Subject: Micro servo for school kits and small models

Hello,

We sell robot kits and small model aircraft to schools and hobby shops. We want our own analog RC servo of the 9 g class: a closed unit that turns a horn to the angle that a receiver or controller board commands. We expect to sell 500,000 a year and need a works cost of at most 1.50 US dollars each, lead and plug included.

It must fit our present brackets, which have a 23 x 13 mm cut-out and two 2 mm screws 27.6 mm apart. The body may reach 18 mm behind the panel, not counting the lead's bend, and 33 mm from base to output tip. Mass is at most 10 g. Our horns have a 20-tooth, 4.8 mm spline, 3.2 mm long, held by a 2 mm self-tapping screw. Users press them on with a thumb.

The travel is 180 degrees. It must hold 1.6 kg on a 10 mm arm for a few seconds at any supply from 4.8 to 6 V, and turn at 500 degrees per second unloaded at 4.8 V. A stalled servo may take 3.1 W at 4.8 V. Commands are pulses of 0.5 to 2.4 ms every 20 ms. The lead must reach a receiver 150 mm away and end in a JR-type plug for three 0.64 mm square posts at 2.54 mm, supply in the middle.

The servos live in damp sheds and parked cars, up to 50 °C, but not in water. Teachers want to see the works move, so please use our transparent blue for the case.

Our contract maker does toolmaking, pressing, turning, gear cutting, moulding and electronics assembly. It buys die castings, sintered parts, springs, bearings, motors, sensors, wire and fasteners from the usual suppliers.

Regards,
Product manager, kits and models

# The design

**What the arm asks of the motor**

The load is 1.6 x 9.81 x 0.010 = 0.157 N m. The speed is 500 degrees/s, or 83.3 rpm. The cut-out leaves a case about 12.2 mm wide, so 10.2 mm inside 1 mm walls. That rules out a 12 mm round motor. I take a bought brushed motor 10 mm round with flats 8 mm apart and 12 mm long. It runs free at 22,000 rpm and gives 0.93 mN m at 0.64 A when stalled on 4.8 V.

The resistance of the bridge and the lead brings the stall down to 0.61 A and 0.88 mN m. With 70% efficiency the load then needs a ratio of about 254:1, while the speed allows no more than 22,000 / 83.3 = 264:1. The window is narrow, and I aim at its lower edge.

**Where the motor stands**

The motor could lie along the case. With its shaft and pinion it would take about 15 of the 20.5 mm inside, so the 9.5 mm potentiometer would have to go above or below it. It would also need a right-angle gear stage. Standing upright, the motor and potentiometer take 8 + 9.5 = 17.5 mm side by side, and every gear can be a spur gear. The upright motor wins. It hangs under a deck, with the gears above.

**Four wheels in a ten-millimetre room**

Four stages in a row would need 5.33 + 3 x 6.0 = 23.3 mm between the motor and the output, which is longer than the inside of the case. So I fold the train back and forth between two axes 6.0 mm apart. One is a steel pin. The other is the output axis, where the potentiometer's shaft serves as axle.

Three stages would save height, but each would need about 6.3:1. An output wheel of 51 teeth within 9.6 mm has a module of about 0.18. I estimate some 80 MPa at its root, even with the freed height added to its face. Polyamide yields at 82 MPa dry and 50 damp, so I keep four stages:

- 9:47, 9:36, 8:31 and 7:22 teeth, together 254.4:1
- modules 0.190, 0.267, 0.308 and 0.414
- wheel faces 0.7, 0.85, 2.15 and 4.6 mm, growing with the tooth force

Moulded teeth need no standard module, so each stage takes what its room gives. The output wheel, for instance, is 9.6 mm across inside a turret of 12 mm with 1 mm walls.

The last pair carries 0.157 N m / 4.55 mm = 34 N. I estimate 44 MPa at the root on one tooth, still to be tested. At 6 V the motor would draw about 0.76 A and the estimate would rise to 55 MPa, above the damp yield. The controller therefore holds the current to 0.61 A on any supply, and cuts a long stall to a third.

Brass gears would be stronger. The five polyamide gears weigh about 0.7 g. In brass they would weigh over 5 g and put the servo over 14 g, and cutting such small teeth costs more than moulding them. The mass limit and the price both choose moulded PA6. The price also chooses plain greased bearings over ball bearings.

**Pressing on a horn**

A thumb on the horn must not push the potentiometer apart. The output gear stands on gear 2, and gear 2 on a boss of the deck. The gear's bore stays 0.3 mm clear of the step on the potentiometer's shaft. A flat on that shaft turns the wiper. The potentiometer covers 210 degrees. A lug on the gear meets two ribs in the turret 5 degrees beyond each end of the travel, so at most 190 are used.

At the stops the lug touches over 0.45 x 2.17 mm at a mean radius of 3.7 mm. Stall torque gives 43 N there, or 44 MPa.

**A clear case that opens along one axis**

A case split lengthwise would need fewer shells, but the joint would run through the output bearing and both seats of the pin. I use three shells stacked along the output axis instead: a top cover with ears and turret, a middle case with the deck, and a bottom cover. One core of the top cover's mould forms the output bearing and the upper pin seat together. The middle case sets the other three centres.

The material is transparent blue polycarbonate, which shows the gears and takes self-tapping screws. At this volume all eight shells and gears are injection moulded. The shells have half a degree of draft and no undercuts, so their moulds need no slides. The gears come from three-plate moulds with pin gates. The wheels have three each, sunk in dimples, to fill evenly and stay round.

The pin is 1.2 x 14 mm and sits 3.45 mm deep in the middle case. It is a push fit that the top cover shuts in, because the boss wall is only about 0.6 mm and a press fit could crack it. Two 1 x 20 mm screws on one diagonal clamp the shells, and pegs on the other locate them.

**Board and lead**

The board is 0.8 mm glass epoxy, 11.75 x 9.8 mm, and lies under the potentiometer. It carries a stock eight-pin controller and four small MOSFETs. The potentiometer's three legs are soldered straight into it, and two 0.6 mm wires run to the motor.

The lead is a ribbon of three 1.2 mm cores. It leaves through a slot that a tongue of the middle case closes. A jaw in the bottom cover leaves 0.95 mm, so it squeezes each core by a fifth to keep a tug off the solder.

**Putting it together**

1. Push the pin into the middle case.
2. Press the pinion on the motor, and push the motor in from below.
3. Push in the potentiometer, then the board with its lead and wires already soldered. Solder the legs and the motor's tags.
4. Grease and stack gears 1, 2 and 3 and the output gear from above.
5. Fit the top cover, the bottom cover and the two screws.
6. Stick on the label.

For service, the label has to be lifted or slit, as it crosses both joints. Two screws then free the covers and the gears, while the motor and the potentiometer stay soldered to the board.

**Check against the brief**

- Cut-out and screws: met. The body is 22.5 x 12.3 mm with its label, for 23 x 13 mm, and the 2.1 mm ear holes are 27.6 mm apart.
- Depth behind the panel: met, 15.7 of 18 mm. Base to tip: met, 29.5 of 33 mm.
- Mass: to be tested, at about 9.9 g. I estimate 3.3 g for the case, 3.0 g for the motor, 1.6 g for the lead and plug, 0.9 g for the potentiometer and board, 0.7 g for the gears and 0.4 g for the pin and screws. If it comes out over 10 g, the lead has up to 30 mm to spare.
- Horn spline, screw hole and plug: met, with 20 teeth on 4.8 mm, 3.2 mm long, a 1.7 mm hole for the 2 mm screw, and three sockets at 2.54 mm, supply in the middle.
- Lead: met, 180 mm outside the case for a reach of 150 mm.
- 180 degrees: met by the gears, stops and potentiometer, with 5 degrees to each stop. How exactly the controller keeps to it is to be tested.
- 1.6 kg on 10 mm: to be tested at room temperature, missed at 50 °C. 0.88 mN m x 254.4 x 0.7 = 0.157 N m, which leaves no margin and rests on the efficiency. At 50 °C the winding resists about 12% more and the ferrite is about 6% weaker, so some 0.13 N m is left. To give 0.88 mN m hot too, at no loss of speed, the motor needs neodymium magnets, which weaken by only about 3%, and a winding of about 15% less resistance. The controller's limit must then rise to 0.63 A, which makes 3.05 W at 4.8 V. About a third can be held steadily.
- 500 degrees/s: to be tested. The motor's free speed gives 519, so drag and the voltage drop in the bridge and lead may take only 3.6%, or the motor must be faster.
- Stall power: met. The motor's 0.61 A and the controller's 5 mA make 0.615 A x 4.8 V = 2.95 W, of 3.1 W allowed.
- Pulse range: to be tested, as the controller's firmware is still to be written. The current limit above 4.8 V, which protects the last teeth, rests on it too.
- Thumb push: the path passes the potentiometer's shaft by. The deck's flex, and the hold of the two screws that carry the push on to the ears, are to be tested.
- Damp and 50 °C: missed at full load by the last teeth and the stop lug, as given below, and otherwise to be tested. I set the gear play for 60 °C and damp, swollen teeth, and with centres moulded 0.02 mm narrow almost nothing is left.
- Transparent blue: met.
- Price: not costed, so 1.50 US dollars isn't shown until the parts and the moulding are quoted. Moulded gears, plain bearings, slide-free shell moulds and two screws serve it.

These weak spots stay open. At stall the last teeth work at 0.9 of damp yield, and I estimate 60 to 70 MPa in the notch at their roots, so a forced horn can strip them. At 50 °C damp PA6 yields at roughly 40 MPa, under the 44 MPa on these teeth and the stop lug, so both need more section or a stronger plastic before release. With all play taken up and centres 0.02 mm wide, two stages barely keep one tooth pair in contact. The bores must be held within 0.01 mm and the centres within 0.02 mm, which is gear-grade moulding. I estimate 2 degrees of lost motion at the spline, and 200 MPa in the brass shaft at stall, or 280 with a short horn pulling sideways. Both are to be measured. The shaft must be half-hard brass, which yields at about 310 MPa.

design.py (build123d, millimetres) builds the pieces and their assembly, and ends with product, the parts list, where each made piece names the folder of its shop programs. Its other words: bodies: what moves as one, the first standing still; joins: how the copies of a body hold; joints: a tree, each at 0 in the pose drawn; couples: gears, screws, belts and cables; cables: drawn only; order: each copy with the way it comes from, and how far; show: about six seconds of the product at work; yearly: how many are made in a year; spec: the ratings, loads, sizes and flows of such a product; drives: what moves each axis; tools: tool points with their payload.

FILE: design.py
"""The shells are drawn in the case's frame: Z from the base to the spline, X toward the lead end, Y toward the label."""
import math
from collections import namedtuple

from build123d import *


# Case
LENGTH, WIDTH, CORNER, WALL = 22.5, 12.2, 0.5, 1.0
STOUT_WALL = 1.2  # the shoulder and the middle case's sides
DRAFT, EDGE, BLEND, LEAD_IN = 0.5, 0.2, 0.35, 0.15
SEAM, TOP_SEAM, SHOULDER, TURRET_TOP, PIP_TOP, TIP = 6.7, 15.7, 22.6, 26.1, 26.7, 29.5
DECK = 15.1  # sunk below the middle case's rim
MOTOR_STEP, LEAD_STEP, FOOT_LENGTH = 0.9, 1.8, 16.8
OUTPUT_X = 5.15
TURRET_D, LOBE_D, PIP_D, RING_D, RING_HEIGHT = 12.0, 5.5, 1.8, 6.6, 0.1
LOBE_BORE = 4.1
EAR_SPAN, EAR_WIDTH, EAR_THICK = 31.4, 11.5, 2.3
EAR_PITCH, EAR_HOLE, EAR_NECK, EAR_MOUTH = 27.6, 2.1, 1.2, 1.9  # for 2 mm screws beside a 23 x 13 cut-out
EAR_MARK_X, EAR_MARK_Y, EAR_MARK_D, EAR_MARK_DEPTH = 13.3, 3.7, 2.4, 0.1
SLOT_WIDTH, TONGUE_END = 4.1, 2.5
LEAD_GAP, DOVETAIL, JAW_WIDTH, JAW_THICK = 0.95, 0.6, 3.8, 1.3  # the lead's clamp
JAW_GRIP, JAW_TOP, JAW_RAMP, JAW_ROUND = 3.4, 4.7, 0.9, 1.0
LABEL_LENGTH, LABEL_HEIGHT, LABEL_THICK, LABEL_Z = 18.0, 12.4, 0.1, 9.8

# Two self-tapping screws on one diagonal, locating pegs on the other
SCREW_D, SCREW_HOLE, SCREW_INSET, PILLAR_D = 1.0, 1.1, 1.4, 3.1
SCREW_LENGTH, SCREW_PILOT, PILOT_RELIEF, BASE_PILLAR_D = 20.0, 0.85, 1.4, 2.8
PEG_D, PEG_HEIGHT = 1.0, 1.2
TAB_LENGTH, TAB_THICK, TAB_HEIGHT, TAB_X = 3.8, 0.45, 0.7, 4.4

# Fits, on the diameter: what is only located, a gear on its axle, the output in the turret, what sets a gear centre, a seat beside its crush ribs.
# The gear pin has no play: its seats are at its own size. Each stack of gears floats by END_FLOAT.
# Ground core pins hold the bores to 0.01 either way, and the journal to 0.015; the rest of each play is for damp PA6 to swell.
PLAY, RUN_PLAY, JOURNAL_PLAY, SNUG, SEAT_PLAY, END_FLOAT = 0.05, 0.03, 0.07, 0.02, 0.1, 0.15
CRUSH, CRUSH_RIB_D, CRUSH_RIBS = 0.05, 0.4, 4

# Gear train, 254:1. A stage has its centres, the direction from pinion to wheel, its pressure angle and the pinion's profile shift.
#   Stage                                              1     2     3     4
#   Contact ratio as drawn                          1.24  1.28  1.23  1.15
#   with all play taken up                          1.11  1.11  1.08  1.04
#   and the centres moulded 0.02 wide as well       1.00  1.04  1.02  1.00
#   Root bending at stall, on one tooth, MPa          19    33    41    44
# The controller holds the stall to 0.157 N m on any supply. PA6 yields at 82 MPa dry and 50 damp, and a tooth folds at 1.5 times that.
Teeth = namedtuple("Teeth", "count tip_d root_d")
Stage = namedtuple("Stage", "centres toward pressure_angle shift pinion wheel")
STAGE_1 = Stage(5.33, 0, 19, 0.45, Teeth(9, 2.22, 1.39), Teeth(47, 9.1, 8.32))  # the centres allow for the pinion's growth on its shaft
STAGE_2 = Stage(6.0, 0, 19, 0.25, Teeth(9, 3.08, 1.93), Teeth(36, 9.86, 8.82))
STAGE_3 = Stage(6.0, 180, 21, 0.35, Teeth(8, 3.24, 1.96), Teeth(31, 9.86, 8.66))
STAGE_4 = Stage(6.0, 0, 23, 0.25, Teeth(7, 3.83, 2.2), Teeth(22, 9.6, 8.03))
BACKLASH = 0.04  # more than damp teeth swell
FACE_1, FACE_2, FACE_3, FACE_4 = 0.7, 0.85, 2.15, 4.6
GAP_1, GAP_2, GAP_3, GEAR_GAP = 0.3, 0.25, 0.2, 0.2  # over each wheel, more than its float and its rocking
DIMPLE_D, DIMPLE_DEPTH, DIMPLES, WHEEL_GATE_R, OUTPUT_GATE_R = 1.0, 0.25, 3, 2.3, 3.2  # the gates' stubs lie in these
PIN_D, PIN_LENGTH, PIN_TOP, THRUST_BOSS = 1.2, 14.0, 25.8, 2.5
POT_SHAFT_D, SHAFT_FLAT, FLAT_LENGTH, SHAFT_RELIEF = 1.3, 0.4, 2.3, 0.3
PINION_FACE, PINION_CAP, PINION_BORE, PINION_MOUTH = 2.0, 0.6, 0.97, 1.1

# Output: 20-tooth micro servo spline, 4.8 mm, with a hole for a 2 mm self-tapping horn screw
SPLINE_D, SPLINE_ROOT, SPLINE_TEETH, SPLINE_LENGTH, HORN_HOLE = 4.8, 4.4, 20, 3.2, 1.7
SPLINE_TAPER, TRAVEL = 0.8, 180
THRUST_PAD_D, OVERRUN = 6.8, 5
LUG_OUTER, LUG_ANGLE, LUG_HEIGHT, STOP_ANGLE = 4.75, 40, 0.65, 26
RECESS_INNER, RECESS_OUTER, RECESS_DEPTH = 1.8, 2.9, 2.0

# Motor, 8 x 10 x 12
MOTOR_D, MOTOR_FLATS, CAN_LENGTH, CAN_WALL, CAP_LENGTH = 10.0, 8.0, 10.8, 0.35, 1.2
NOSE_D, NOSE_LENGTH, TAIL_D, TAIL_LENGTH = 4.0, 0.7, 3.0, 0.6
MOTOR_SHAFT, MOTOR_SHAFT_OUT, MOTOR_BEARING = 1.0, 2.3, 1.02
KNURL_D, KNURL_RIDGE, KNURL_RIDGES, KNURL_LENGTH = 1.02, 0.16, 10, 1.1
MAGNET_BORE, MAGNET_LENGTH, MAGNET_GAP, ARMATURE_D, STACK_LENGTH = 6.9, 7.0, 3.6, 6.5, 5.0
ARMATURE_Z, COMMUTATOR_D = -4.8, 1.6
TERMINAL_Y, TERMINAL_WIDTH, TERMINAL_THICK, TERMINAL_OUT = 3.2, 1.0, 0.2, 0.9
PARTITION, PARTITION_DEPTH, POCKET_PLAY = 1.35, 5.9, 0.12

# Potentiometer and board
POT_D, POT_HEIGHT, POT_SEAT_DEPTH, POT_PEG_D, POT_PEG_X = 9.5, 3.3, 2.2, 1.2, 3.2
POT_FLOAT = 0.2  # of its shaft, more than the output gear's
LEG_Y, LEG_PITCH, LEG_WIDTH, LEG_THICK = 3.7, 1.8, 0.45, 0.25
BOARD_X0, BOARD_X1, BOARD_WIDTH, BOARD_THICK, BOARD_CHAMFER, BOARD_HOLE = -1.8, 9.95, 9.8, 0.8, 2.65, 0.65
LEAD_PAD_X, LEAD_PAD_PITCH, MOTOR_PAD_X, MOTOR_PAD_Y = 8.9, 1.45, -0.7, 3.85
RIB_XS, RIB_THICK, RIB_OUT = (2.3, 6.0), 0.8, 0.65
MOTOR_WIRE_D = 0.6
CORE_D, FAN_PITCH = 1.2, 1.75  # the lead's cores, and their pitch where they part before the plug

# Plug: JR type, three sockets at 2.54 mm for 0.64 mm square posts
PLUG_LENGTH, PLUG_WIDTH, PLUG_HEIGHT, PLUG_PITCH = 14.2, 7.9, 2.7, 2.54
PLUG_NOSE, PLUG_NOSE_WIDTH, PLUG_NOSE_HEIGHT, PLUG_KEY = 9.0, 7.5, 2.5, 0.45
CAVITY, CAVITY_Z, PLUG_FRONT_WALL, POST_HOLE, POST_MOUTH = 1.7, 1.45, 0.7, 0.9, 1.35
WINDOW_FROM, WINDOW_TO, FLAP_FROM, FLAP_WIDTH, DIVIDER_DROP = 3.1, 8.4, 5.3, 1.2, 0.3
SOCKET, SOCKET_SHEET, SOCKET_BOX, SOCKET_LENGTH = 1.6, 0.15, 4.4, 11.6
PLUG_AT, PLUG_TURN = (-31.0, -33.4, 0), 2

# Places that follow from the sizes
PIN_X = OUTPUT_X - STAGE_4.centres
MOTOR_X = PIN_X - STAGE_1.centres
CORNER_X, CORNER_Y = LENGTH / 2 - SCREW_INSET, WIDTH / 2 - SCREW_INSET
SCREWS = [(-CORNER_X, CORNER_Y), (CORNER_X, -CORNER_Y)]
PEGS = [(-CORNER_X, -CORNER_Y), (CORNER_X, CORNER_Y)]
UNDER_DECK, TURRET_ROOF = DECK - WALL, TURRET_TOP - WALL
GEAR_1_Z = DECK + END_FLOAT
GEAR_2_Z = GEAR_1_Z + FACE_1 + GAP_1
GEAR_3_Z = GEAR_2_Z + FACE_2 + GAP_2
OUTPUT_Z = GEAR_3_Z + FACE_3 + GAP_3
GEARS_TOP = OUTPUT_Z + FACE_4
PINION_TOP = UNDER_DECK + MOTOR_SHAFT_OUT + PINION_CAP
PIN_Z = PIN_TOP - PIN_LENGTH
PIN_BORE, POT_SHAFT_BORE, JOURNAL_BORE = PIN_D + RUN_PLAY, POT_SHAFT_D + RUN_PLAY, SPLINE_D + JOURNAL_PLAY
TABS = [(TAB_X, side * (WIDTH / 2 - WALL + TAB_THICK / 2), TOP_SEAM) for side in (1, -1)]
SHAFT_STEP = GEARS_TOP - SHAFT_RELIEF - FLAT_LENGTH
TONGUE_X = LENGTH / 2 - STOUT_WALL
SLOT_X = TONGUE_X - LEAD_GAP
CAP_Z = UNDER_DECK - CAN_LENGTH - CAP_LENGTH
LEGS = [(OUTPUT_X + k * LEG_PITCH, LEG_Y) for k in (-1, 0, 1)]
LEAD_PADS = [(LEAD_PAD_X, k * LEAD_PAD_PITCH) for k in (1, 0, -1)]
MOTOR_PADS = [(MOTOR_PAD_X, k * MOTOR_PAD_Y) for k in (1, -1)]
UP, DOWN = (Align.CENTER, Align.CENTER, Align.MIN), (Align.CENTER, Align.CENTER, Align.MAX)
FROM_X = (Align.MIN, Align.CENTER, Align.MIN)


def level(z):
    return Plane.XY.offset(z)


def polar(radius, degrees):
    return radius * math.cos(math.radians(degrees)), radius * math.sin(math.radians(degrees))


def sector(inner, outer, start, end):
    """A piece of a ring, between two angles."""
    with BuildSketch() as s:
        with BuildLine():
            CenterArc((0, 0), inner, start, end - start)
            CenterArc((0, 0), outer, start, end - start)
            Line(polar(inner, start), polar(outer, start))
            Line(polar(inner, end), polar(outer, end))
        make_face()
    return s.sketch


def involute_teeth(stage, teeth, shift, phase):
    """The outline of a spur gear, with the middle of one tooth at the angle phase. Each gap ends in one full round, tangent to both flanks."""
    alpha = math.radians(stage.pressure_angle)
    module = 2 * stage.centres / (stage.pinion.count + stage.wheel.count)
    count, tip, root = teeth.count, teeth.tip_d / 2, teeth.root_d / 2
    base = module * count / 2 * math.cos(alpha)
    half_at_pitch = (math.pi / 2 + 2 * shift * math.tan(alpha) - BACKLASH / module / 2) / count

    def slope(radius):
        return math.acos(min(base / radius, 1))

    def half_tooth(radius):
        return math.degrees(half_at_pitch + math.tan(alpha) - alpha - math.tan(slope(radius)) + slope(radius))

    def round_bottom(radius):
        """How deep the round reaches that leaves the flanks at that radius."""
        gap = math.radians(180 / count - half_tooth(radius))
        return radius * (math.cos(gap) - math.sin(gap) * math.tan(math.pi / 4 - (gap + slope(radius)) / 2))

    foot = root
    for _ in range(20):
        foot += (root - round_bottom(foot)) / 2
    radii = [foot + (tip - foot) * (k / 6) ** 1.5 for k in range(7)]
    rising = [polar(r, -half_tooth(r)) for r in radii]
    falling = [polar(r, half_tooth(r)) for r in reversed(radii)]
    with BuildLine(mode=Mode.PRIVATE) as tooth:
        Spline(*rising)
        ThreePointArc(rising[-1], (tip, 0), falling[0])
        Spline(*falling)
        ThreePointArc(falling[-1], polar(root, 180 / count), polar(foot, 360 / count - half_tooth(foot)))
    with BuildSketch() as s:
        add(Face(Wire([edge.rotate(Axis.Z, phase + 360 * k / count) for k in range(count) for edge in tooth.edges()])))
    return s.sketch


def pinion_teeth(stage):
    """A pinion turns a tooth toward its wheel."""
    return involute_teeth(stage, stage.pinion, stage.shift, stage.toward)


def wheel_teeth(stage):
    """A wheel turns a gap toward its pinion."""
    return involute_teeth(stage, stage.wheel, -stage.shift, stage.toward + 180 + 180 / stage.wheel.count)


def ratio(stage):
    return stage.wheel.count / stage.pinion.count


def dimples(radius):
    """A ring of recesses in a gear's underside."""
    with BuildSketch() as s:
        with PolarLocations(radius, DIMPLES):
            Circle(DIMPLE_D / 2)
    return s.sketch


def flatted(diameter, flat):
    """A round section with a flat at that distance from its middle."""
    with BuildSketch() as s:
        Circle(diameter / 2)
        with Locations((flat, 0)):
            Rectangle(diameter, diameter, align=(Align.MIN, Align.CENTER), mode=Mode.SUBTRACT)
    return s.sketch


def ribbed_seat(diameter):
    """A bore with play round a part of that diameter, and ribs that the part crushes."""
    with BuildSketch() as s:
        Circle((diameter + SEAT_PLAY) / 2)
        with PolarLocations((diameter + CRUSH_RIB_D) / 2 - CRUSH, CRUSH_RIBS, start_angle=180 / CRUSH_RIBS):
            Circle(CRUSH_RIB_D / 2, mode=Mode.SUBTRACT)
    return s.sketch


def tongue_section(play):
    """A dovetail, so that a tug on the lead is carried by the bottom cover's end wall."""
    inner, outer = TONGUE_X - play, LENGTH / 2
    half = SLOT_WIDTH / 2 - PLAY + play
    with BuildSketch() as s:
        Polygon((inner, -half - DOVETAIL), (outer, -half), (outer, half), (inner, half + DOVETAIL), align=None)
    return s.sketch


def motor_section(inset=0.0):
    with BuildSketch() as s:
        Circle(MOTOR_D / 2 - inset)
        Rectangle(MOTOR_FLATS - 2 * inset, 2 * MOTOR_D, mode=Mode.INTERSECT)
    return s.sketch


def case_room(wall=WALL, pillar=PILLAR_D):
    """The inside of a shell at its rim, between the four corner pillars."""
    with BuildSketch() as s:
        Rectangle(LENGTH - 2 * wall, WIDTH - 2 * wall)
        with Locations(*SCREWS, *PEGS):
            Circle(pillar / 2, mode=Mode.SUBTRACT)
    return s.sketch


def motor_pocket(play):
    """The mouth of the motor's pocket, which scoops the walls and pillars beside it."""
    with BuildSketch() as s:
        with Locations((MOTOR_X, 0)):
            add(motor_section(-play))
    return s.sketch


def make_top_cover():
    stop_from, ceiling = TRAVEL / 2 + OVERRUN + LUG_ANGLE / 2, SHOULDER - STOUT_WALL
    mouth_r, thrust_z = JOURNAL_BORE / 2 + LEAD_IN, GEARS_TOP + END_FLOAT
    with BuildPart() as p:
        # Gear housing
        with BuildSketch(level(TOP_SEAM)):
            RectangleRounded(LENGTH, WIDTH, CORNER)
        extrude(amount=SHOULDER - TOP_SEAM, taper=DRAFT)
        fillet(p.edges().group_by(Axis.Z)[-1], EDGE)
        # Turret over the output gear, lobe and pip over the gear pin
        for x, diameter in ((OUTPUT_X, TURRET_D), (PIN_X, LOBE_D)):
            with BuildPart() as dome:
                with BuildSketch(level(SHOULDER - WALL)):
                    with Locations((x, 0)):
                        Circle(diameter / 2)
                extrude(amount=TURRET_TOP - SHOULDER + WALL, taper=DRAFT)
                fillet(dome.edges().group_by(Axis.Z)[-1], EDGE)
        with Locations((PIN_X, 0, TURRET_TOP)):
            Cylinder(PIP_D / 2, PIP_TOP - TURRET_TOP, align=UP)
        fillet(p.edges().group_by(Axis.Z)[-1], EDGE)
        # Low ring round the output
        with Locations((OUTPUT_X, 0, TURRET_TOP)):
            Cylinder(RING_D / 2, RING_HEIGHT, align=UP)
        # Ears with blended edges, a slotted hole and two round marks each
        with BuildPart() as ears:
            with BuildSketch(level(TOP_SEAM)):
                RectangleRounded(EAR_SPAN, EAR_WIDTH, CORNER)
            extrude(amount=EAR_THICK)
            fillet(ears.edges().group_by(Axis.Z)[-1], EDGE)
        with BuildSketch(level(TOP_SEAM)):
            with Locations((EAR_PITCH / 2, 0), (-EAR_PITCH / 2, 0)):
                Circle(EAR_HOLE / 2)
            neck, mouth = (EAR_PITCH + EAR_NECK) / 2, EAR_SPAN / 2
            with PolarLocations(0, 2):
                Polygon((neck, -EAR_NECK / 2), (mouth, -EAR_MOUTH / 2), (mouth, EAR_MOUTH / 2), (neck, EAR_NECK / 2), align=None)
        extrude(amount=EAR_THICK, mode=Mode.SUBTRACT)
        with BuildSketch(level(TOP_SEAM + EAR_THICK)):
            with GridLocations(2 * EAR_MARK_X, 2 * EAR_MARK_Y, 2, 2):
                Circle(EAR_MARK_D / 2)
        extrude(amount=-EAR_MARK_DEPTH, mode=Mode.SUBTRACT)
        # Room for the gears
        with BuildPart(mode=Mode.SUBTRACT) as room:
            with BuildSketch(level(TOP_SEAM)):
                add(case_room())
            extrude(amount=ceiling - TOP_SEAM, taper=DRAFT)
            fillet(room.edges().group_by(Axis.Z)[-1], BLEND)
        for x, bore, roof in ((OUTPUT_X, TURRET_D - 2 * WALL, TURRET_ROOF), (PIN_X, LOBE_BORE, GEARS_TOP + GEAR_GAP)):
            with BuildSketch(level(ceiling - WALL)):
                with Locations((x, 0)):
                    Circle(bore / 2)
            extrude(amount=roof - ceiling + WALL, taper=DRAFT, mode=Mode.SUBTRACT)
        # The two end stops, a thrust pad between them for the output gear, and a boss for gear 3
        with BuildSketch(level(TURRET_ROOF)):
            with Locations((OUTPUT_X, 0)):
                for start in (stop_from, -stop_from - STOP_ANGLE):
                    add(sector(mouth_r, (TURRET_D - WALL) / 2, start, start + STOP_ANGLE))
        extrude(amount=GEARS_TOP + GEAR_GAP - TURRET_ROOF)
        with BuildSketch(level(TURRET_ROOF)):
            with Locations((OUTPUT_X, 0)):
                add(sector(mouth_r, THRUST_PAD_D / 2, stop_from, 360 - stop_from))
            with Locations((PIN_X, 0)):
                Circle(THRUST_BOSS / 2)
        extrude(amount=thrust_z - TURRET_ROOF)
        # Output bearing, and the blind seat for the gear pin
        with Locations((OUTPUT_X, 0, TURRET_ROOF)):
            Cylinder(JOURNAL_BORE / 2, WALL + RING_HEIGHT, align=UP, mode=Mode.SUBTRACT)
            Cone(mouth_r, JOURNAL_BORE / 2, LEAD_IN, align=UP, mode=Mode.SUBTRACT)
        with Locations((PIN_X, 0, thrust_z)):
            Cylinder(PIN_D / 2, PIN_TOP + END_FLOAT - thrust_z, align=UP, mode=Mode.SUBTRACT)
            Cone(PIN_D / 2 + LEAD_IN, PIN_D / 2, LEAD_IN, align=UP, mode=Mode.SUBTRACT)
        # Pilot holes for the screws
        with Locations(*[(x, y, TOP_SEAM) for x, y in SCREWS]):
            Cylinder(SCREW_PILOT / 2, SHOULDER - TOP_SEAM, align=UP, mode=Mode.SUBTRACT)
            Cylinder(SCREW_HOLE / 2, PILOT_RELIEF, align=UP, mode=Mode.SUBTRACT)
        with Locations(*[(x, y, TOP_SEAM + PILOT_RELIEF) for x, y in SCREWS]):
            Cone(SCREW_HOLE / 2, SCREW_PILOT / 2, LEAD_IN, align=UP, mode=Mode.SUBTRACT)
        with Locations(*[(x, y, TOP_SEAM) for x, y in PEGS]):
            Cylinder((PEG_D + SNUG) / 2, PEG_HEIGHT + EDGE, align=UP, mode=Mode.SUBTRACT)
        # Rebates for the middle case's tabs
        with Locations(*TABS):
            Box(TAB_LENGTH + 2 * PLAY, TAB_THICK + PLAY, TAB_HEIGHT + PLAY, align=UP, mode=Mode.SUBTRACT)
    return p.part


def make_middle_case():
    motor_side = MOTOR_X + MOTOR_FLATS / 2 + PLAY
    with BuildPart() as p:
        with BuildSketch(level(SEAM)):
            RectangleRounded(LENGTH, WIDTH, CORNER)
        extrude(amount=TOP_SEAM - SEAM, taper=DRAFT)
        # Rooms over and under the deck, and the motor's pocket
        with BuildSketch(level(TOP_SEAM)):
            add(case_room(STOUT_WALL))
        extrude(amount=DECK - TOP_SEAM, mode=Mode.SUBTRACT)
        with BuildSketch(level(SEAM)):
            add(case_room(STOUT_WALL))
        extrude(amount=UNDER_DECK - SEAM, taper=DRAFT, mode=Mode.SUBTRACT)
        with BuildSketch(level(SEAM)):
            add(motor_pocket(POCKET_PLAY))
        extrude(amount=UNDER_DECK - SEAM, taper=DRAFT, mode=Mode.SUBTRACT)
        # Partition that keys the motor by its flat, with the boss for the gear pin
        with BuildSketch(level(UNDER_DECK)):
            with Locations((motor_side + PARTITION / 2, 0)):
                Rectangle(PARTITION, WIDTH - WALL)
        extrude(amount=-PARTITION_DEPTH, taper=DRAFT)
        with BuildSketch(level(UNDER_DECK)):
            with Locations((PIN_X, 0)):
                Circle(PIN_X - motor_side - PLAY)
        extrude(amount=PIN_Z - WALL - UNDER_DECK, taper=DRAFT)
        # Seat for the potentiometer
        with BuildSketch(level(UNDER_DECK)):
            with Locations((OUTPUT_X, 0)):
                Circle((POT_D + SEAT_PLAY) / 2 + WALL)
            Rectangle(LENGTH - WALL, WIDTH - WALL, mode=Mode.INTERSECT)
        extrude(amount=-POT_SEAT_DEPTH)
        with BuildSketch(level(UNDER_DECK)):
            with Locations((OUTPUT_X, 0)):
                add(ribbed_seat(POT_D))
        extrude(amount=-POT_SEAT_DEPTH, mode=Mode.SUBTRACT)
        with Locations((OUTPUT_X, 0, UNDER_DECK - POT_SEAT_DEPTH)):
            Cone((POT_D + SEAT_PLAY) / 2, POT_D / 2 - 2 * CRUSH, 3 * LEAD_IN, align=UP, mode=Mode.SUBTRACT)
        # Thrust bosses for gears 1 and 2 on the deck
        with BuildSketch(level(DECK)):
            with Locations((OUTPUT_X, 0)):
                Circle(POT_SHAFT_BORE / 2 + STOUT_WALL)
            with Locations((PIN_X, 0)):
                Circle(STAGE_1.wheel.tip_d / 2 + END_FLOAT, mode=Mode.SUBTRACT)
        extrude(amount=GEAR_2_Z - GEAR_GAP - DECK)
        for x, gear_z in ((PIN_X, GEAR_1_Z), (OUTPUT_X, GEAR_2_Z)):
            with Locations((x, 0, DECK)):
                Cylinder(THRUST_BOSS / 2, gear_z - DECK, align=UP)
        # Tabs and pegs on the rim locate the top cover
        with Locations(*TABS):
            Box(TAB_LENGTH, TAB_THICK, TAB_HEIGHT, align=UP)
        with Locations(*[(x, y, TOP_SEAM) for x, y in PEGS]):
            Cylinder(PEG_D / 2, PEG_HEIGHT, align=UP)
        chamfer(p.edges().group_by(Axis.Z)[-1], LEAD_IN)
        # Tongue that closes the lead's slot, rounded where the lead bends over it
        with BuildSketch(level(SEAM)):
            add(tongue_section(0))
        extrude(amount=TONGUE_END - SEAM, taper=DRAFT)
        fillet(p.edges().group_by(Axis.Z)[0].sort_by(Axis.X)[0], EDGE)
        # Ribbed seat for the motor's nose
        with BuildSketch(level(UNDER_DECK)):
            with Locations((MOTOR_X, 0)):
                add(ribbed_seat(NOSE_D))
        extrude(amount=WALL, mode=Mode.SUBTRACT)
        with Locations((MOTOR_X, 0, UNDER_DECK)):
            Cone(NOSE_D / 2 + LEAD_IN, NOSE_D / 2 - 2 * CRUSH, LEAD_IN + 2 * CRUSH, align=UP, mode=Mode.SUBTRACT)
        # Blind seat for the gear pin, a push fit that the top cover shuts in; a press would crack the boss
        with Locations((PIN_X, 0, GEAR_1_Z)):
            Cylinder(PIN_D / 2, GEAR_1_Z - PIN_Z, align=DOWN, mode=Mode.SUBTRACT)
            Cone(PIN_D / 2, PIN_D / 2 + LEAD_IN, LEAD_IN, align=DOWN, mode=Mode.SUBTRACT)
        # Holes: potentiometer shaft and peg, screws, sockets for the bottom cover's pegs
        for x, diameter in ((OUTPUT_X, POT_SHAFT_BORE), (OUTPUT_X + POT_PEG_X, POT_PEG_D + 2 * PLAY)):
            with Locations((x, 0, UNDER_DECK)):
                Cylinder(diameter / 2, GEAR_2_Z - UNDER_DECK, align=UP, mode=Mode.SUBTRACT)
                Cone(diameter / 2 + LEAD_IN, diameter / 2, LEAD_IN, align=UP, mode=Mode.SUBTRACT)
        with Locations(*[(x, y, SEAM) for x, y in SCREWS]):
            Cylinder(SCREW_HOLE / 2, TOP_SEAM - SEAM, align=UP, mode=Mode.SUBTRACT)
        with Locations(*[(x, y, SEAM) for x, y in PEGS]):
            Cone(SCREW_HOLE / 2, SCREW_HOLE / 2 - LEAD_IN / 2, UNDER_DECK - SEAM, align=UP, mode=Mode.SUBTRACT)
    return p.part


def make_bottom_cover():
    steps = ((-1, MOTOR_STEP), (1, LEAD_STEP))
    with BuildPart() as p:
        with BuildSketch(level(SEAM)):
            RectangleRounded(LENGTH, WIDTH, CORNER)
        extrude(amount=-SEAM, taper=DRAFT)
        # A step at each end takes the screw's head
        for side, step in steps:
            with Locations((side * (FOOT_LENGTH + LENGTH) / 2, 0, 0)):
                Box(LENGTH, 2 * WIDTH, step, align=UP, mode=Mode.SUBTRACT)
        fillet(p.edges().group_by(Axis.Z)[0], EDGE)
        with BuildPart(mode=Mode.SUBTRACT) as room:
            with BuildSketch(level(SEAM)):
                add(case_room(pillar=BASE_PILLAR_D))
            extrude(amount=WALL - SEAM, taper=DRAFT)
            fillet(room.edges().group_by(Axis.Z)[0], BLEND)
            with BuildSketch(level(SEAM)):
                add(motor_pocket(2 * PLAY))
            extrude(amount=WALL - SEAM, taper=DRAFT)
            for side, step in steps:
                with Locations((side * ((FOOT_LENGTH + LENGTH) / 2 - WALL), 0, 0)):
                    Box(LENGTH, 2 * WIDTH, step + WALL, align=UP, mode=Mode.SUBTRACT)
        # Ribs that back the board, and through its legs the potentiometer; a pad that backs the motor's end cap, and room for its tail
        with BuildSketch(level(WALL)):
            with Locations(*[(x, side * (WIDTH / 2 - WALL - RIB_OUT / 2 + EDGE), 0) for x in RIB_XS for side in (-1, 1)]):
                Rectangle(RIB_THICK, RIB_OUT + 2 * EDGE)
        extrude(amount=SEAM - BOARD_THICK - PLAY - WALL, taper=DRAFT)
        with Locations((-FOOT_LENGTH / 2 - WALL / 2, 0, MOTOR_STEP + WALL)):
            Box(WALL, TAIL_D, CAP_Z - PLAY - MOTOR_STEP - WALL, align=UP)
        with Locations((MOTOR_X, 0, CAP_Z - TAIL_LENGTH - PLAY)):
            Cylinder(TAIL_D / 2 + END_FLOAT, TAIL_LENGTH + PLAY, align=UP, mode=Mode.SUBTRACT)
        # Jaw: as the cover closes, its ramp lays the lead against the tongue and its land squeezes it a fifth
        with BuildSketch(Plane.XZ) as jaw:
            back = SLOT_X - JAW_THICK
            Polygon((back, LEAD_STEP + WALL / 2), (SLOT_X, LEAD_STEP + WALL / 2), (SLOT_X, JAW_GRIP), (SLOT_X - JAW_RAMP, JAW_TOP), (back, JAW_TOP), align=None)
            fillet(jaw.vertices().group_by(Axis.Y)[1], JAW_ROUND)
            fillet(jaw.vertices().group_by(Axis.Y)[-1], EDGE)
        extrude(amount=JAW_WIDTH / 2, both=True)
        # Slot for the lead and the tongue
        with BuildSketch(level(SEAM)):
            with Locations((SLOT_X, 0)):
                Rectangle(LENGTH / 2, SLOT_WIDTH, align=(Align.MIN, Align.CENTER))
        extrude(amount=-SEAM, taper=DRAFT, mode=Mode.SUBTRACT)
        with BuildSketch(level(SEAM)):
            add(tongue_section(PLAY))
        extrude(amount=TONGUE_END - END_FLOAT - SEAM, taper=DRAFT, mode=Mode.SUBTRACT)
        with Locations(*[(x, y, SEAM) for x, y in PEGS]):
            Cylinder(PEG_D / 2, PEG_HEIGHT, align=UP)
        chamfer(p.edges().group_by(Axis.Z)[-1], LEAD_IN)
        with Locations(*SCREWS):
            Cylinder(SCREW_HOLE / 2, SEAM, align=UP, mode=Mode.SUBTRACT)
    return p.part


def compound_gear(driven, driving, face, height, bore):
    """The wheel of one stage under the pinion of the next, free on its axle."""
    with BuildPart() as p:
        extrude(wheel_teeth(driven), amount=face)
        extrude(pinion_teeth(driving), amount=height)
        Cylinder(bore / 2, height, align=UP, mode=Mode.SUBTRACT)
        Cone(bore / 2 + LEAD_IN, bore / 2, LEAD_IN, align=UP, mode=Mode.SUBTRACT)
        extrude(dimples(WHEEL_GATE_R), amount=DIMPLE_DEPTH, mode=Mode.SUBTRACT)
    return p.part


def make_gear_1():
    return compound_gear(STAGE_1, STAGE_2, FACE_1, GEAR_3_Z - GEAR_1_Z, PIN_BORE)


def make_gear_2():
    """The output gear stands on it, so a push on the spline goes through it into the deck."""
    return compound_gear(STAGE_2, STAGE_3, FACE_2, OUTPUT_Z - GEAR_2_Z, POT_SHAFT_BORE)


def make_gear_3():
    return compound_gear(STAGE_3, STAGE_4, FACE_3, GEARS_TOP - GEAR_3_Z, PIN_BORE)


def make_motor_pinion():
    """Z runs from its closed end, which stops on the shaft's tip. The bore is tight enough to grip the knurl when it is damp and warm."""
    with BuildPart() as p:
        extrude(pinion_teeth(STAGE_1), amount=PINION_FACE)
        with Locations((0, 0, PINION_FACE)):
            Cylinder(PINION_BORE / 2, PINION_FACE - PINION_CAP, align=DOWN, mode=Mode.SUBTRACT)
            Cone(PINION_BORE / 2, PINION_MOUTH / 2, LEAD_IN, align=DOWN, mode=Mode.SUBTRACT)
    return p.part


def make_output_gear():
    height = TIP - OUTPUT_Z
    with BuildPart() as p:
        # Journal and spline
        Cylinder(SPLINE_D / 2, height, align=UP)
        chamfer(p.edges().group_by(Axis.Z)[-1], SPLINE_TAPER, 2 * LEAD_IN, reference=p.faces().filter_by(GeomType.CYLINDER)[0])
        groove = (SPLINE_D - SPLINE_ROOT) / 2
        with BuildSketch(level(height)):
            with PolarLocations(SPLINE_ROOT / 2, SPLINE_TEETH):
                Polygon((0, -groove / 3), (groove, -groove * 4 / 3), (groove, groove * 4 / 3), (0, groove / 3), align=None)
        extrude(amount=-SPLINE_LENGTH, mode=Mode.SUBTRACT)
        # Teeth and stop lug
        extrude(wheel_teeth(STAGE_4), amount=FACE_4)
        with BuildSketch(level(FACE_4)):
            add(sector(SPLINE_ROOT / 2, LUG_OUTER, -LUG_ANGLE / 2, LUG_ANGLE / 2))
        extrude(amount=LUG_HEIGHT)
        # Coring, and the bore that slides on the shaft's flat without play and stays clear of its step and tip
        with BuildSketch():
            Circle(RECESS_OUTER)
            Circle(RECESS_INNER, mode=Mode.SUBTRACT)
        extrude(amount=RECESS_DEPTH, mode=Mode.SUBTRACT)
        extrude(dimples(OUTPUT_GATE_R), amount=DIMPLE_DEPTH, mode=Mode.SUBTRACT)
        bore = POT_SHAFT_D + SNUG
        extrude(flatted(bore, SHAFT_FLAT - SNUG), amount=FACE_4, mode=Mode.SUBTRACT)
        Cylinder(bore / 2, SHAFT_STEP + SHAFT_RELIEF - OUTPUT_Z, align=UP, mode=Mode.SUBTRACT)
        Cone(bore / 2 + LEAD_IN, bore / 2, LEAD_IN, align=UP, mode=Mode.SUBTRACT)
        # Hole for the horn screw
        with Locations((0, 0, height)):
            Cylinder(HORN_HOLE / 2, height - FACE_4, align=DOWN, mode=Mode.SUBTRACT)
            Cone(HORN_HOLE / 2, HORN_HOLE / 2 + LEAD_IN, LEAD_IN, align=DOWN, mode=Mode.SUBTRACT)
    return p.part


def make_gear_pin():
    with BuildPart() as p:
        Cylinder(PIN_D / 2, PIN_LENGTH, align=UP)
        chamfer(p.edges().filter_by(GeomType.CIRCLE), PIN_D / 10)
    return p.part


def make_case_screw():
    head_d, head_height, head_round, point, tip = 1.9, 0.83, 0.35, 0.8, 0.1
    cross, blade, recess = 1.1, 0.28, 0.5
    with BuildPart() as p:
        with BuildSketch(Plane.XZ):
            Polygon((0, -SCREW_LENGTH), (tip, -SCREW_LENGTH), (SCREW_D / 2, point - SCREW_LENGTH), (SCREW_D / 2, 0),
                    (head_d / 2, 0), (head_d / 2, head_height), (0, head_height), align=None)
        revolve(axis=Axis.Z)
        fillet(p.edges().group_by(Axis.Z)[-1], head_round)
        with BuildSketch(level(head_height)):
            Rectangle(cross, blade)
            Rectangle(blade, cross)
        extrude(amount=-recess, mode=Mode.SUBTRACT)
    return p.part


def make_motor_can():
    """The motor's pieces have their origin in the middle of the can's front face."""
    with BuildPart() as p:
        extrude(motor_section(), amount=-CAN_LENGTH)
        fillet(p.edges().group_by(Axis.Z)[-1], CAN_WALL)
        with BuildSketch(level(-CAN_WALL)):
            add(motor_section(CAN_WALL))
        extrude(amount=-CAN_LENGTH, mode=Mode.SUBTRACT)
        Cylinder(NOSE_D / 2, NOSE_LENGTH, align=UP)
        Cylinder(MOTOR_BEARING / 2, MOTOR_D, mode=Mode.SUBTRACT)
    return p.part


def make_motor_magnet():
    with BuildPart() as p:
        with BuildSketch(level(ARMATURE_Z)):
            add(motor_section(CAN_WALL))
            Circle(MAGNET_BORE / 2, mode=Mode.SUBTRACT)
            with Locations((0, MAGNET_GAP / 2)):
                Rectangle(MOTOR_D, MOTOR_D, align=(Align.CENTER, Align.MIN), mode=Mode.INTERSECT)
        extrude(amount=MAGNET_LENGTH / 2, both=True)
    return p.part


def make_motor_end_cap():
    with BuildPart() as p:
        with BuildSketch(level(-CAN_LENGTH)):
            add(motor_section())
        extrude(amount=-CAP_LENGTH)
        with BuildSketch(level(-CAN_LENGTH)):
            add(motor_section(CAN_WALL))
            add(motor_section(2 * CAN_WALL), mode=Mode.SUBTRACT)
        extrude(amount=CAP_LENGTH)
        with Locations((0, 0, -CAN_LENGTH - CAP_LENGTH)):
            Cylinder(TAIL_D / 2, TAIL_LENGTH, align=DOWN)
            Cylinder(MOTOR_BEARING / 2, CAP_LENGTH, align=UP, mode=Mode.SUBTRACT)
            with GridLocations(1, 2 * TERMINAL_Y, 1, 2):
                Box(TERMINAL_WIDTH, TERMINAL_THICK, CAP_LENGTH, align=UP, mode=Mode.SUBTRACT)
    return p.part


def make_motor_terminal():
    """A solder tag that carries a brush inside the cap."""
    brush, brush_width = COMMUTATOR_D / 2, 0.8
    with BuildPart() as p:
        with Locations((0, TERMINAL_Y, -CAN_LENGTH + CAP_LENGTH)):
            Box(TERMINAL_WIDTH, TERMINAL_THICK, 2 * CAP_LENGTH + TERMINAL_OUT, align=DOWN)
        with BuildSketch(level(-CAN_LENGTH + CAP_LENGTH)):
            with BuildLine():
                Polyline((0, TERMINAL_Y), (brush + TERMINAL_THICK / 2, TERMINAL_Y), (brush + TERMINAL_THICK / 2, -brush))
            trace(line_width=TERMINAL_THICK)
        extrude(amount=-brush_width)
    return p.part


def make_motor_rotor():
    shoe, shoe_angle, coil_long, coil_wide, coil_overhang = 0.45, 50, 1.6, 2.4, 1.0
    with BuildPart() as p:
        with Locations((0, 0, MOTOR_SHAFT_OUT)):
            Cylinder(MOTOR_SHAFT / 2, MOTOR_SHAFT_OUT + CAN_LENGTH + CAP_LENGTH - PLAY, align=DOWN)
        chamfer(p.edges().group_by(Axis.Z)[-1], MOTOR_SHAFT / 10)
        # Straight knurl for the pinion
        with BuildSketch(level(MOTOR_SHAFT_OUT - LEAD_IN)):
            with PolarLocations((KNURL_D - KNURL_RIDGE) / 2, KNURL_RIDGES):
                Circle(KNURL_RIDGE / 2)
        extrude(amount=-KNURL_LENGTH)
        # Three poles and their coils
        with BuildSketch(level(ARMATURE_Z)):
            with PolarLocations(0, 3):
                add(sector(ARMATURE_D / 2 - shoe, ARMATURE_D / 2, -shoe_angle, shoe_angle))
                Rectangle(ARMATURE_D / 2 - shoe / 2, MOTOR_SHAFT, align=(Align.MIN, Align.CENTER))
        extrude(amount=STACK_LENGTH / 2, both=True)
        with BuildSketch(level(ARMATURE_Z)):
            with PolarLocations(ARMATURE_D / 4, 3):
                RectangleRounded(coil_long, coil_wide, shoe)
        extrude(amount=STACK_LENGTH / 2 + coil_overhang, both=True)
        # Commutator and thrust collar
        with Locations((0, 0, -CAN_LENGTH + PLAY)):
            Cylinder(COMMUTATOR_D / 2, 2 * CAP_LENGTH, align=UP)
        with Locations((0, 0, -CAN_WALL - PLAY)):
            Cylinder(COMMUTATOR_D / 2, CAN_WALL, align=DOWN)
    return p.part


def make_potentiometer_body():
    """The potentiometer's body and shaft have their origin in the middle of the face that lies against the deck."""
    with BuildPart() as p:
        Cylinder(POT_D / 2, POT_HEIGHT, align=DOWN)
        chamfer(p.edges().filter_by(GeomType.CIRCLE), LEAD_IN)
        with Locations((POT_PEG_X, 0, 0)):
            Cylinder(POT_PEG_D / 2, WALL - EDGE, align=UP)
        Cylinder(POT_D / 4, WALL, align=DOWN, mode=Mode.SUBTRACT)
        Cylinder((POT_SHAFT_D + PLAY) / 2, POT_HEIGHT, align=DOWN, mode=Mode.SUBTRACT)
    return p.part


def make_potentiometer_shaft():
    step = SHAFT_STEP - UNDER_DECK
    with BuildPart() as p:
        with Locations((0, 0, step)):
            Cylinder(POT_SHAFT_D / 2, step + POT_HEIGHT + POT_FLOAT, align=DOWN)
        with BuildSketch(level(step)):
            add(flatted(POT_SHAFT_D, SHAFT_FLAT))
        extrude(amount=FLAT_LENGTH)
        chamfer(p.edges().group_by(Axis.Z)[-1], LEAD_IN)
        # Wiper carrier and riveted tail
        with Locations((0, 0, POT_FLOAT - WALL)):
            Cylinder(POT_D / 4 - EDGE, WALL - 2 * POT_FLOAT, align=UP)
        with Locations((0, 0, -POT_HEIGHT - POT_FLOAT)):
            Cylinder(POT_SHAFT_D, 2 * EDGE, align=DOWN)
    return p.part


def make_potentiometer_leg():
    with BuildPart() as p:
        Box(LEG_WIDTH, LEG_THICK, UNDER_DECK - POT_HEIGHT - SEAM + 2 * BOARD_THICK, align=DOWN)
        Box(2 * LEG_WIDTH, LEG_THICK, UNDER_DECK - POT_HEIGHT - SEAM, align=DOWN)
    return p.part


def board_outline():
    """The board's corners in the case's X and Y; two are cut back for the pillars."""
    y = BOARD_WIDTH / 2
    return [(BOARD_X0, -y), (BOARD_X1 - BOARD_CHAMFER, -y), (BOARD_X1, BOARD_CHAMFER - y),
            (BOARD_X1, y - BOARD_CHAMFER), (BOARD_X1 - BOARD_CHAMFER, y), (BOARD_X0, y)]


def make_control_board():
    """It is fitted with its parts toward the base, so its Y is the case's -Y."""
    with BuildPart() as p:
        with BuildSketch():
            Polygon(*board_outline(), align=None)
            with Locations(*[(x, -y) for x, y in LEGS + LEAD_PADS + MOTOR_PADS]):
                Circle(BOARD_HOLE / 2, mode=Mode.SUBTRACT)
        extrude(amount=BOARD_THICK)
    return p.part


def make_label():
    with BuildPart() as p:
        with BuildSketch():
            RectangleRounded(LABEL_LENGTH, LABEL_HEIGHT, CORNER)  # the cutting rule rounds the corners
        extrude(amount=LABEL_THICK)
    return p.part


def make_plug_housing():
    """X runs from the nose to the lead."""
    roof = CAVITY_Z + CAVITY / 2
    with BuildPart() as p:
        with BuildSketch(Plane.YZ) as nose:
            with Locations((0, PLUG_HEIGHT)):
                Rectangle(PLUG_NOSE_WIDTH, PLUG_NOSE_HEIGHT, align=(Align.CENTER, Align.MAX))
            chamfer(nose.vertices().group_by(Axis.Y)[0], PLUG_KEY)
        extrude(amount=PLUG_NOSE)
        chamfer(p.edges().group_by(Axis.X)[0], LEAD_IN)
        with Locations((PLUG_NOSE, 0, 0)):
            Box(PLUG_LENGTH - PLUG_NOSE, PLUG_WIDTH, PLUG_HEIGHT, align=FROM_X)
        for y in (-PLUG_PITCH, 0, PLUG_PITCH):
            with Locations((PLUG_FRONT_WALL, y, CAVITY_Z - CAVITY / 2)):
                Box(PLUG_LENGTH, CAVITY, CAVITY, align=FROM_X, mode=Mode.SUBTRACT)
            for x, side in ((0, POST_MOUTH), (PLUG_FRONT_WALL, POST_HOLE)):
                with BuildSketch(Plane.YZ.offset(x)):
                    with Locations((y, CAVITY_Z)):
                        Rectangle(side, side)
            loft(mode=Mode.SUBTRACT)
            # Window, and the flap that locks the socket
            with Locations((WINDOW_FROM, y, roof)):
                Box(WINDOW_TO - WINDOW_FROM, CAVITY, PLUG_HEIGHT, align=FROM_X, mode=Mode.SUBTRACT)
            with BuildSketch(Plane.XZ.offset(-y)):
                Polygon((FLAP_FROM, roof - PLUG_KEY), (WINDOW_TO, roof), (WINDOW_TO, PLUG_HEIGHT), (FLAP_FROM, PLUG_HEIGHT), align=None)
            extrude(amount=FLAP_WIDTH / 2, both=True)
        # The dividers between the windows sink toward the flaps' roots
        for y in (-PLUG_PITCH / 2, PLUG_PITCH / 2):
            with BuildSketch(Plane.XZ.offset(-y)):
                Polygon((FLAP_FROM, PLUG_HEIGHT), (WINDOW_TO, PLUG_HEIGHT - DIVIDER_DROP), (WINDOW_TO, PLUG_HEIGHT), align=None)
            extrude(amount=(PLUG_PITCH - CAVITY) / 2, both=True, mode=Mode.SUBTRACT)
    return p.part


def make_plug_socket():
    """A box for the post, an open channel, and the crimp round the core."""
    inside, crimp, leaf = SOCKET - 2 * SOCKET_SHEET, 2.4, 0.27
    with BuildPart() as p:
        with BuildSketch(Plane.YZ):
            RectangleRounded(SOCKET, SOCKET, 2 * SOCKET_SHEET)
            Rectangle(inside, inside, mode=Mode.SUBTRACT)
        extrude(amount=SOCKET_LENGTH)
        with Locations((SOCKET_BOX, 0, -SOCKET_SHEET)):
            Box(SOCKET_LENGTH - SOCKET_BOX - crimp, SOCKET, SOCKET, align=FROM_X, mode=Mode.SUBTRACT)
        # Two spring leaves that pinch the 0.64 mm post between them
        with BuildSketch(Plane.XZ):
            Polygon((0, -inside / 2), (2 * SOCKET_SHEET, -inside / 2), (SOCKET_BOX / 2, -leaf - SOCKET_SHEET), (SOCKET_BOX / 2, -leaf), align=None)
            mirror(about=Plane.XZ)
        extrude(amount=POST_HOLE / 2, both=True)
    return p.part


CASE = Plane(origin=(0, 0, WIDTH / 2), x_dir=(0, -1, 0), z_dir=(-1, 0, 0)).location
MOTOR = CASE * Pos(MOTOR_X, 0, UNDER_DECK)
POT = CASE * Pos(OUTPUT_X, 0, UNDER_DECK)
PLUG = Location(PLUG_AT, (0, 0, PLUG_TURN))
OUT, BACK, LABEL_SIDE = [-1, 0, 0], [1, 0, 0], [0, 0, 1]


def at(x, y, z, frame=CASE):
    return [round(v, 3) for v in (frame * Pos(x, y, z)).position]


def cable(diameter, finish, points):
    """A cable through these points, heading at each from the point before to the point after."""
    ways = [(Vector(points[min(k + 1, len(points) - 1)]) - Vector(points[max(k - 1, 0)])).normalized() for k in range(len(points))]
    return {"d": diameter, "finish": finish, "through": [["case", point, [round(v, 3) for v in way]] for point, way in zip(points, ways)]}


# The 180 mm ribbon outside the case: x, y, z of its middle core, and how far it leans to the left
LEAD_RUN = [(2.6, -11.5, 5.9, 10), (8, -12.6, 5.2, 25), (17, -13.0, 4.1, 25), (27, -12.5, 2.9, 20), (36, -11.4, 2.2, 15),
            (50, -10.0, 1.9, 10), (66, -10.0, 1.9, 0), (74, -13.0, 1.9, 0), (77, -19.0, 1.9, 0), (73, -25.0, 1.9, 0), (64, -27.0, 1.9, 0),
            (50, -27.5, 1.9, 0), (37, -28.4, 1.9, -10),
            (25, -29.8, 1.8, -20), (11, -31.5, 1.5, -50), (1, -32.4, 1.4, -80), (-8, -32.8, 1.4, -90)]


def lead_core(side, finish):
    """One core, from its pad on the board to its socket in the plug."""
    pinch = SLOT_X + LEAD_GAP / 2
    points = [at(LEAD_PAD_X, side * LEAD_PAD_PITCH, SEAM - BOARD_THICK), at(pinch, side * CORE_D, (JAW_GRIP + TONGUE_END) / 2), at(pinch + CORE_D / 2, side * CORE_D, MOTOR_STEP / 2)]
    for k, (x, y, z, lean) in enumerate(LEAD_RUN):
        before, after = LEAD_RUN[max(k - 1, 0)], LEAD_RUN[min(k + 1, len(LEAD_RUN) - 1)]
        left = Vector(before[1] - after[1], after[0] - before[0], 0).normalized()
        rise, shift = polar(side * CORE_D, lean)
        points.append([round(v, 3) for v in Vector(x, y, z + rise) + left * shift])
    points.append(at(PLUG_LENGTH + 2 * CORE_D, side * FAN_PITCH, CAVITY_Z, PLUG))
    points += [at(x, side * PLUG_PITCH, CAVITY_Z, PLUG) for x in (PLUG_LENGTH - CORE_D / 2, PLUG_NOSE + CORE_D)]
    return cable(CORE_D, finish, points)


def motor_wire(side, finish):
    """From a tag on the motor, under its end cap and up to the board."""
    low, bend = CAP_Z - TERMINAL_OUT + MOTOR_WIRE_D / 2, 2.2
    y = side * MOTOR_PAD_Y
    across, down = polar(bend, 45)
    return cable(MOTOR_WIRE_D, finish, [
        at(MOTOR_X + TERMINAL_WIDTH / 2, side * TERMINAL_Y, low), at(MOTOR_PAD_X - bend, y, low),
        at(MOTOR_PAD_X - bend + across, y, low + bend - down), at(MOTOR_PAD_X, y, low + bend), at(MOTOR_PAD_X, y, SEAM - BOARD_THICK)])

if __name__ == "__main__":
    screw, magnet, terminal = make_case_screw(), make_motor_magnet(), make_motor_terminal()
    leg, socket = make_potentiometer_leg(), make_plug_socket()
    assembly = Compound(children=[
        CASE * make_middle_case(),  # Middle case-1
        CASE * make_top_cover(),  # Top cover-1
        CASE * make_bottom_cover(),  # Bottom cover-1
        CASE * Pos(PIN_X, 0, PIN_Z) * make_gear_pin(),  # Gear pin-1
        CASE * Location((MOTOR_X, 0, PINION_TOP), (180, 0, 0)) * make_motor_pinion(),  # Motor pinion-1
        CASE * Pos(PIN_X, 0, GEAR_1_Z) * make_gear_1(),  # Gear 1-1
        CASE * Pos(OUTPUT_X, 0, GEAR_2_Z) * make_gear_2(),  # Gear 2-1
        CASE * Pos(PIN_X, 0, GEAR_3_Z) * make_gear_3(),  # Gear 3-1
        CASE * Pos(OUTPUT_X, 0, OUTPUT_Z) * make_output_gear(),  # Output gear-1
        MOTOR * make_motor_can(),  # Motor can-1
        MOTOR * make_motor_end_cap(),  # Motor end cap-1
        MOTOR * make_motor_rotor(),  # Motor rotor-1
        *[MOTOR * Rot(0, 0, turn) * magnet for turn in (0, 180)],  # Motor magnet
        *[MOTOR * Rot(0, 0, turn) * terminal for turn in (0, 180)],  # Motor terminal
        POT * make_potentiometer_body(),  # Potentiometer body-1
        POT * make_potentiometer_shaft(),  # Potentiometer shaft-1
        *[CASE * Pos(x, y, UNDER_DECK - POT_HEIGHT) * leg for x, y in LEGS],  # Potentiometer leg
        CASE * Location((0, 0, SEAM), (180, 0, 0)) * make_control_board(),  # Control board-1
        *[CASE * Location((x, y, step), (180, 0, 0)) * screw for (x, y), step in zip(SCREWS, (MOTOR_STEP, LEAD_STEP))],  # Case screw
        CASE * Location((0, WIDTH / 2, LABEL_Z), (-90, 0, 0)) * make_label(),  # Label-1
        PLUG * make_plug_housing(),  # Plug housing-1
        *[PLUG * Pos(PLUG_FRONT_WALL + PLAY, side * PLUG_PITCH, CAVITY_Z) * socket for side in (1, 0, -1)],  # Plug socket
    ])

BLUE, WHITE = "#2f3fc0 clear plastic", "#f0f0f4 plastic"
MOTOR_UNIT = "brushed DC motor 8 x 10 x 12, 4.8 to 6 V, 22000 rpm, 0.93 mN m and 0.64 A at stall, knurled shaft"
POT_UNIT = "servo potentiometer 5 kOhm, 9.5 mm, 210 degrees, with brass shaft"
PLUG_UNIT = "JR servo plug for DC power and signal, 6 V 3 A, with 3 crimp sockets at 2.54 mm"
MOTOR_COPIES = ["Motor can-1", "Motor end cap-1", "Motor magnet-1", "Motor magnet-2", "Motor terminal-1", "Motor terminal-2", "Motor rotor-1"]
LEG_COPIES = [f"Potentiometer leg-{k}" for k in (1, 2, 3)]
PLUG_COPIES = ["Plug housing-1", "Plug socket-1", "Plug socket-2", "Plug socket-3"]
STALL = 0.157  # N m from 4.8 V up: the bridge and the lead pass 0.61 A, which gives 0.88 mN m x 254 x 70 %

product = {
    "name": "DF9GMS 9 g analog micro servo",
    "yearly": 500000,
    "pieces": {
        "Top cover": {"folder": "top_cover", "material": "PC", "finish": BLUE},
        "Middle case": {"folder": "middle_case", "material": "PC", "finish": BLUE},
        "Bottom cover": {"folder": "bottom_cover", "material": "PC", "finish": BLUE},
        "Motor pinion": {"folder": "motor_pinion", "material": "PA6", "finish": WHITE},
        "Gear 1": {"folder": "gear_1", "material": "PA6", "finish": WHITE},
        "Gear 2": {"folder": "gear_2", "material": "PA6", "finish": WHITE},
        "Gear 3": {"folder": "gear_3", "material": "PA6", "finish": WHITE},
        "Output gear": {"folder": "output_gear", "material": "PA6", "finish": WHITE},
        "Control board": {"folder": "control_board", "material": "FR4", "finish": "green"},
        "Label": {"folder": "label", "material": "PET", "finish": "#26262a plastic"},
        "Gear pin": {"bought": "ISO2338 1.2x14"},
        "Case screw": {"bought": "TAPPING 1x20"},
        "Motor can": {"bought": MOTOR_UNIT, "material": "steel DC01", "finish": "zinc steel", "grams": 1.0},
        "Motor end cap": {"bought": MOTOR_UNIT, "material": "PA6", "finish": "black plastic", "grams": 0.12},
        "Motor magnet": {"bought": MOTOR_UNIT, "material": "ferrite", "finish": "dark grey", "grams": 0.35},
        "Motor terminal": {"bought": MOTOR_UNIT, "material": "phosphor bronze", "finish": "brass", "grams": 0.015},
        "Motor rotor": {"bought": MOTOR_UNIT, "material": "steel C45", "finish": "copper", "grams": 1.15},
        "Potentiometer body": {"bought": POT_UNIT, "material": "bakelite", "finish": "black plastic", "grams": 0.35},
        "Potentiometer shaft": {"bought": POT_UNIT, "material": "brass C360", "finish": "brass", "grams": 0.2},
        "Potentiometer leg": {"bought": POT_UNIT, "material": "brass C260", "finish": "tin", "grams": 0.01},
        "Plug housing": {"bought": PLUG_UNIT, "material": "PA6", "finish": "#26262c plastic", "grams": 0.2},
        "Plug socket": {"bought": PLUG_UNIT, "material": "phosphor bronze", "finish": "tin", "grams": 0.06},
    },
    "bodies": {
        "case": ["Middle case-1"],
        "output": ["Output gear-1", "Potentiometer shaft-1"],
        "gear 3": ["Gear 3-1"],
        "gear 2": ["Gear 2-1"],
        "gear 1": ["Gear 1-1"],
        "rotor": ["Motor rotor-1", "Motor pinion-1"],
    },
    "joins": [
        # Motor and potentiometer crush four ribs each; the bottom cover backs the motor and the board. The pinion sits on a knurl.
        ["Motor can-1", "Middle case-1", "press"],
        ["Potentiometer body-1", "Middle case-1", "press"],
        ["Motor pinion-1", "Motor rotor-1", "press"],
        *[[copy, "Control board-1", "solder"] for copy in LEG_COPIES],
        ["Label-1", "Middle case-1", "glue"],
        ["Label-1", "Bottom cover-1", "glue"],
    ],
    "joints": [
        # The range is the controller's; the lug meets its stops OVERRUN degrees beyond each end.
        {"name": "output", "type": "hinge", "on": "case", "moves": "output", "at": at(OUTPUT_X, 0, TURRET_ROOF), "axis": OUT, "range": [-TRAVEL / 2, TRAVEL / 2]},
        {"name": "gear 3", "type": "hinge", "on": "case", "moves": "gear 3", "at": at(PIN_X, 0, GEAR_3_Z), "axis": OUT},
        {"name": "gear 2", "type": "hinge", "on": "case", "moves": "gear 2", "at": at(OUTPUT_X, 0, GEAR_2_Z), "axis": OUT},
        {"name": "gear 1", "type": "hinge", "on": "case", "moves": "gear 1", "at": at(PIN_X, 0, GEAR_1_Z), "axis": OUT},
        {"name": "rotor", "type": "hinge", "on": "case", "moves": "rotor", "at": at(MOTOR_X, 0, UNDER_DECK), "axis": OUT},
    ],
    "couples": [
        {"follows": "gear 3", "drive": "output", "ratio": -ratio(STAGE_4), "between": ["Gear 3-1", "Output gear-1"]},
        {"follows": "gear 2", "drive": "gear 3", "ratio": -ratio(STAGE_3), "between": ["Gear 2-1", "Gear 3-1"]},
        {"follows": "gear 1", "drive": "gear 2", "ratio": -ratio(STAGE_2), "between": ["Gear 1-1", "Gear 2-1"]},
        {"follows": "rotor", "drive": "gear 1", "ratio": -ratio(STAGE_1), "between": ["Motor pinion-1", "Gear 1-1"]},
    ],
    "drives": [{"joint": "output", "by": ["Motor can-1", "Motor rotor-1"], "rated": 0.15, "peak": STALL, "speed": 500, "brake": False}],
    "tools": [{"on": "Output gear-1", "at": at(OUTPUT_X, 0, TIP), "payload_kg": 1.6}],
    # Supply: 4.8 to 6 V DC from the receiver, 0.11 A running and 0.61 A stalled; red core to J1.2, brown core to J1.1.
    # Logic: the supply less one diode (D1), 4.1 to 5.4 V, 5 mA.
    # Command: 0.5 to 2.4 ms pulses at 50 Hz; orange core to J1.3, and through R5 to the controller U1. R6 holds an open input low.
    # Motor: U1 switches each of Q1 to Q4 (2.9 A, 0.12 Ohm a pair) and keeps the current to 0.61 A; two wires run from the pads M1 to the motor's tags.
    # Sensor: the potentiometer's three legs are soldered into the pads RV1; it lies across the logic's supply, and U1 reads its wiper.
    # There is no brake, fan, fuse or stop button: U1 cuts a long stall to a third, and the motor coasts without pulses or supply.
    "cables": [
        lead_core(1, "#6e4238 plastic"), lead_core(0, "#e0402c plastic"), lead_core(-1, "#f5a623 plastic"),
        motor_wire(1, "red plastic"), motor_wire(-1, "black plastic"),
    ],
    # The lead and both motor wires are soldered into the loose board, from its bare side. Once it is in, only the potentiometer's legs
    # and the motor's tags are left to solder, and both stand clear of the case. Each gear is greased as it goes in.
    "order": [
        {"put": ["Middle case-1"]},
        {"put": ["Gear pin-1"], "from": OUT, "travel": 14},
        {"group": "motor", "steps": [{"put": MOTOR_COPIES}, {"put": ["Motor pinion-1"], "from": OUT, "travel": 5}]},
        {"put": ["@motor"], "from": BACK, "travel": 20},
        {"put": ["Potentiometer body-1", "Potentiometer shaft-1", *LEG_COPIES], "from": BACK, "travel": 25},
        {"group": "wired board", "steps": [{"put": ["Control board-1"]}, {"put": PLUG_COPIES, "from": LABEL_SIDE, "travel": 5}]},
        {"put": ["@wired board"], "from": BACK, "travel": 40},
        {"put": ["Gear 1-1"], "from": OUT, "travel": 24},
        {"put": ["Gear 2-1"], "from": OUT, "travel": 30},
        {"put": ["Gear 3-1"], "from": OUT, "travel": 36},
        {"put": ["Output gear-1"], "from": OUT, "travel": 42},
        {"put": ["Top cover-1"], "from": OUT, "travel": 65},
        {"put": ["Bottom cover-1"], "from": BACK, "travel": 55},
        {"put": ["Case screw-1", "Case screw-2"], "from": BACK, "travel": 85},
        {"put": ["Label-1"], "from": LABEL_SIDE, "travel": 8},
    ],
    "show": [
        {"move": {"output": TRAVEL / 2}, "seconds": 1.2},
        {"move": {"output": -TRAVEL / 2}, "seconds": 2.2},
        {"move": {"output": TRAVEL / 4}, "seconds": 1.6},
        {"move": {"output": 0}, "seconds": 1},
    ],
    "spec": {"grams": 9, "volts": 4.8, "watts": 3.1, "mates": [["Top cover-1", f"holes {EAR_PITCH}"]],
             "loads": [{"joint": "output", "newton_metres": STALL}]},
}
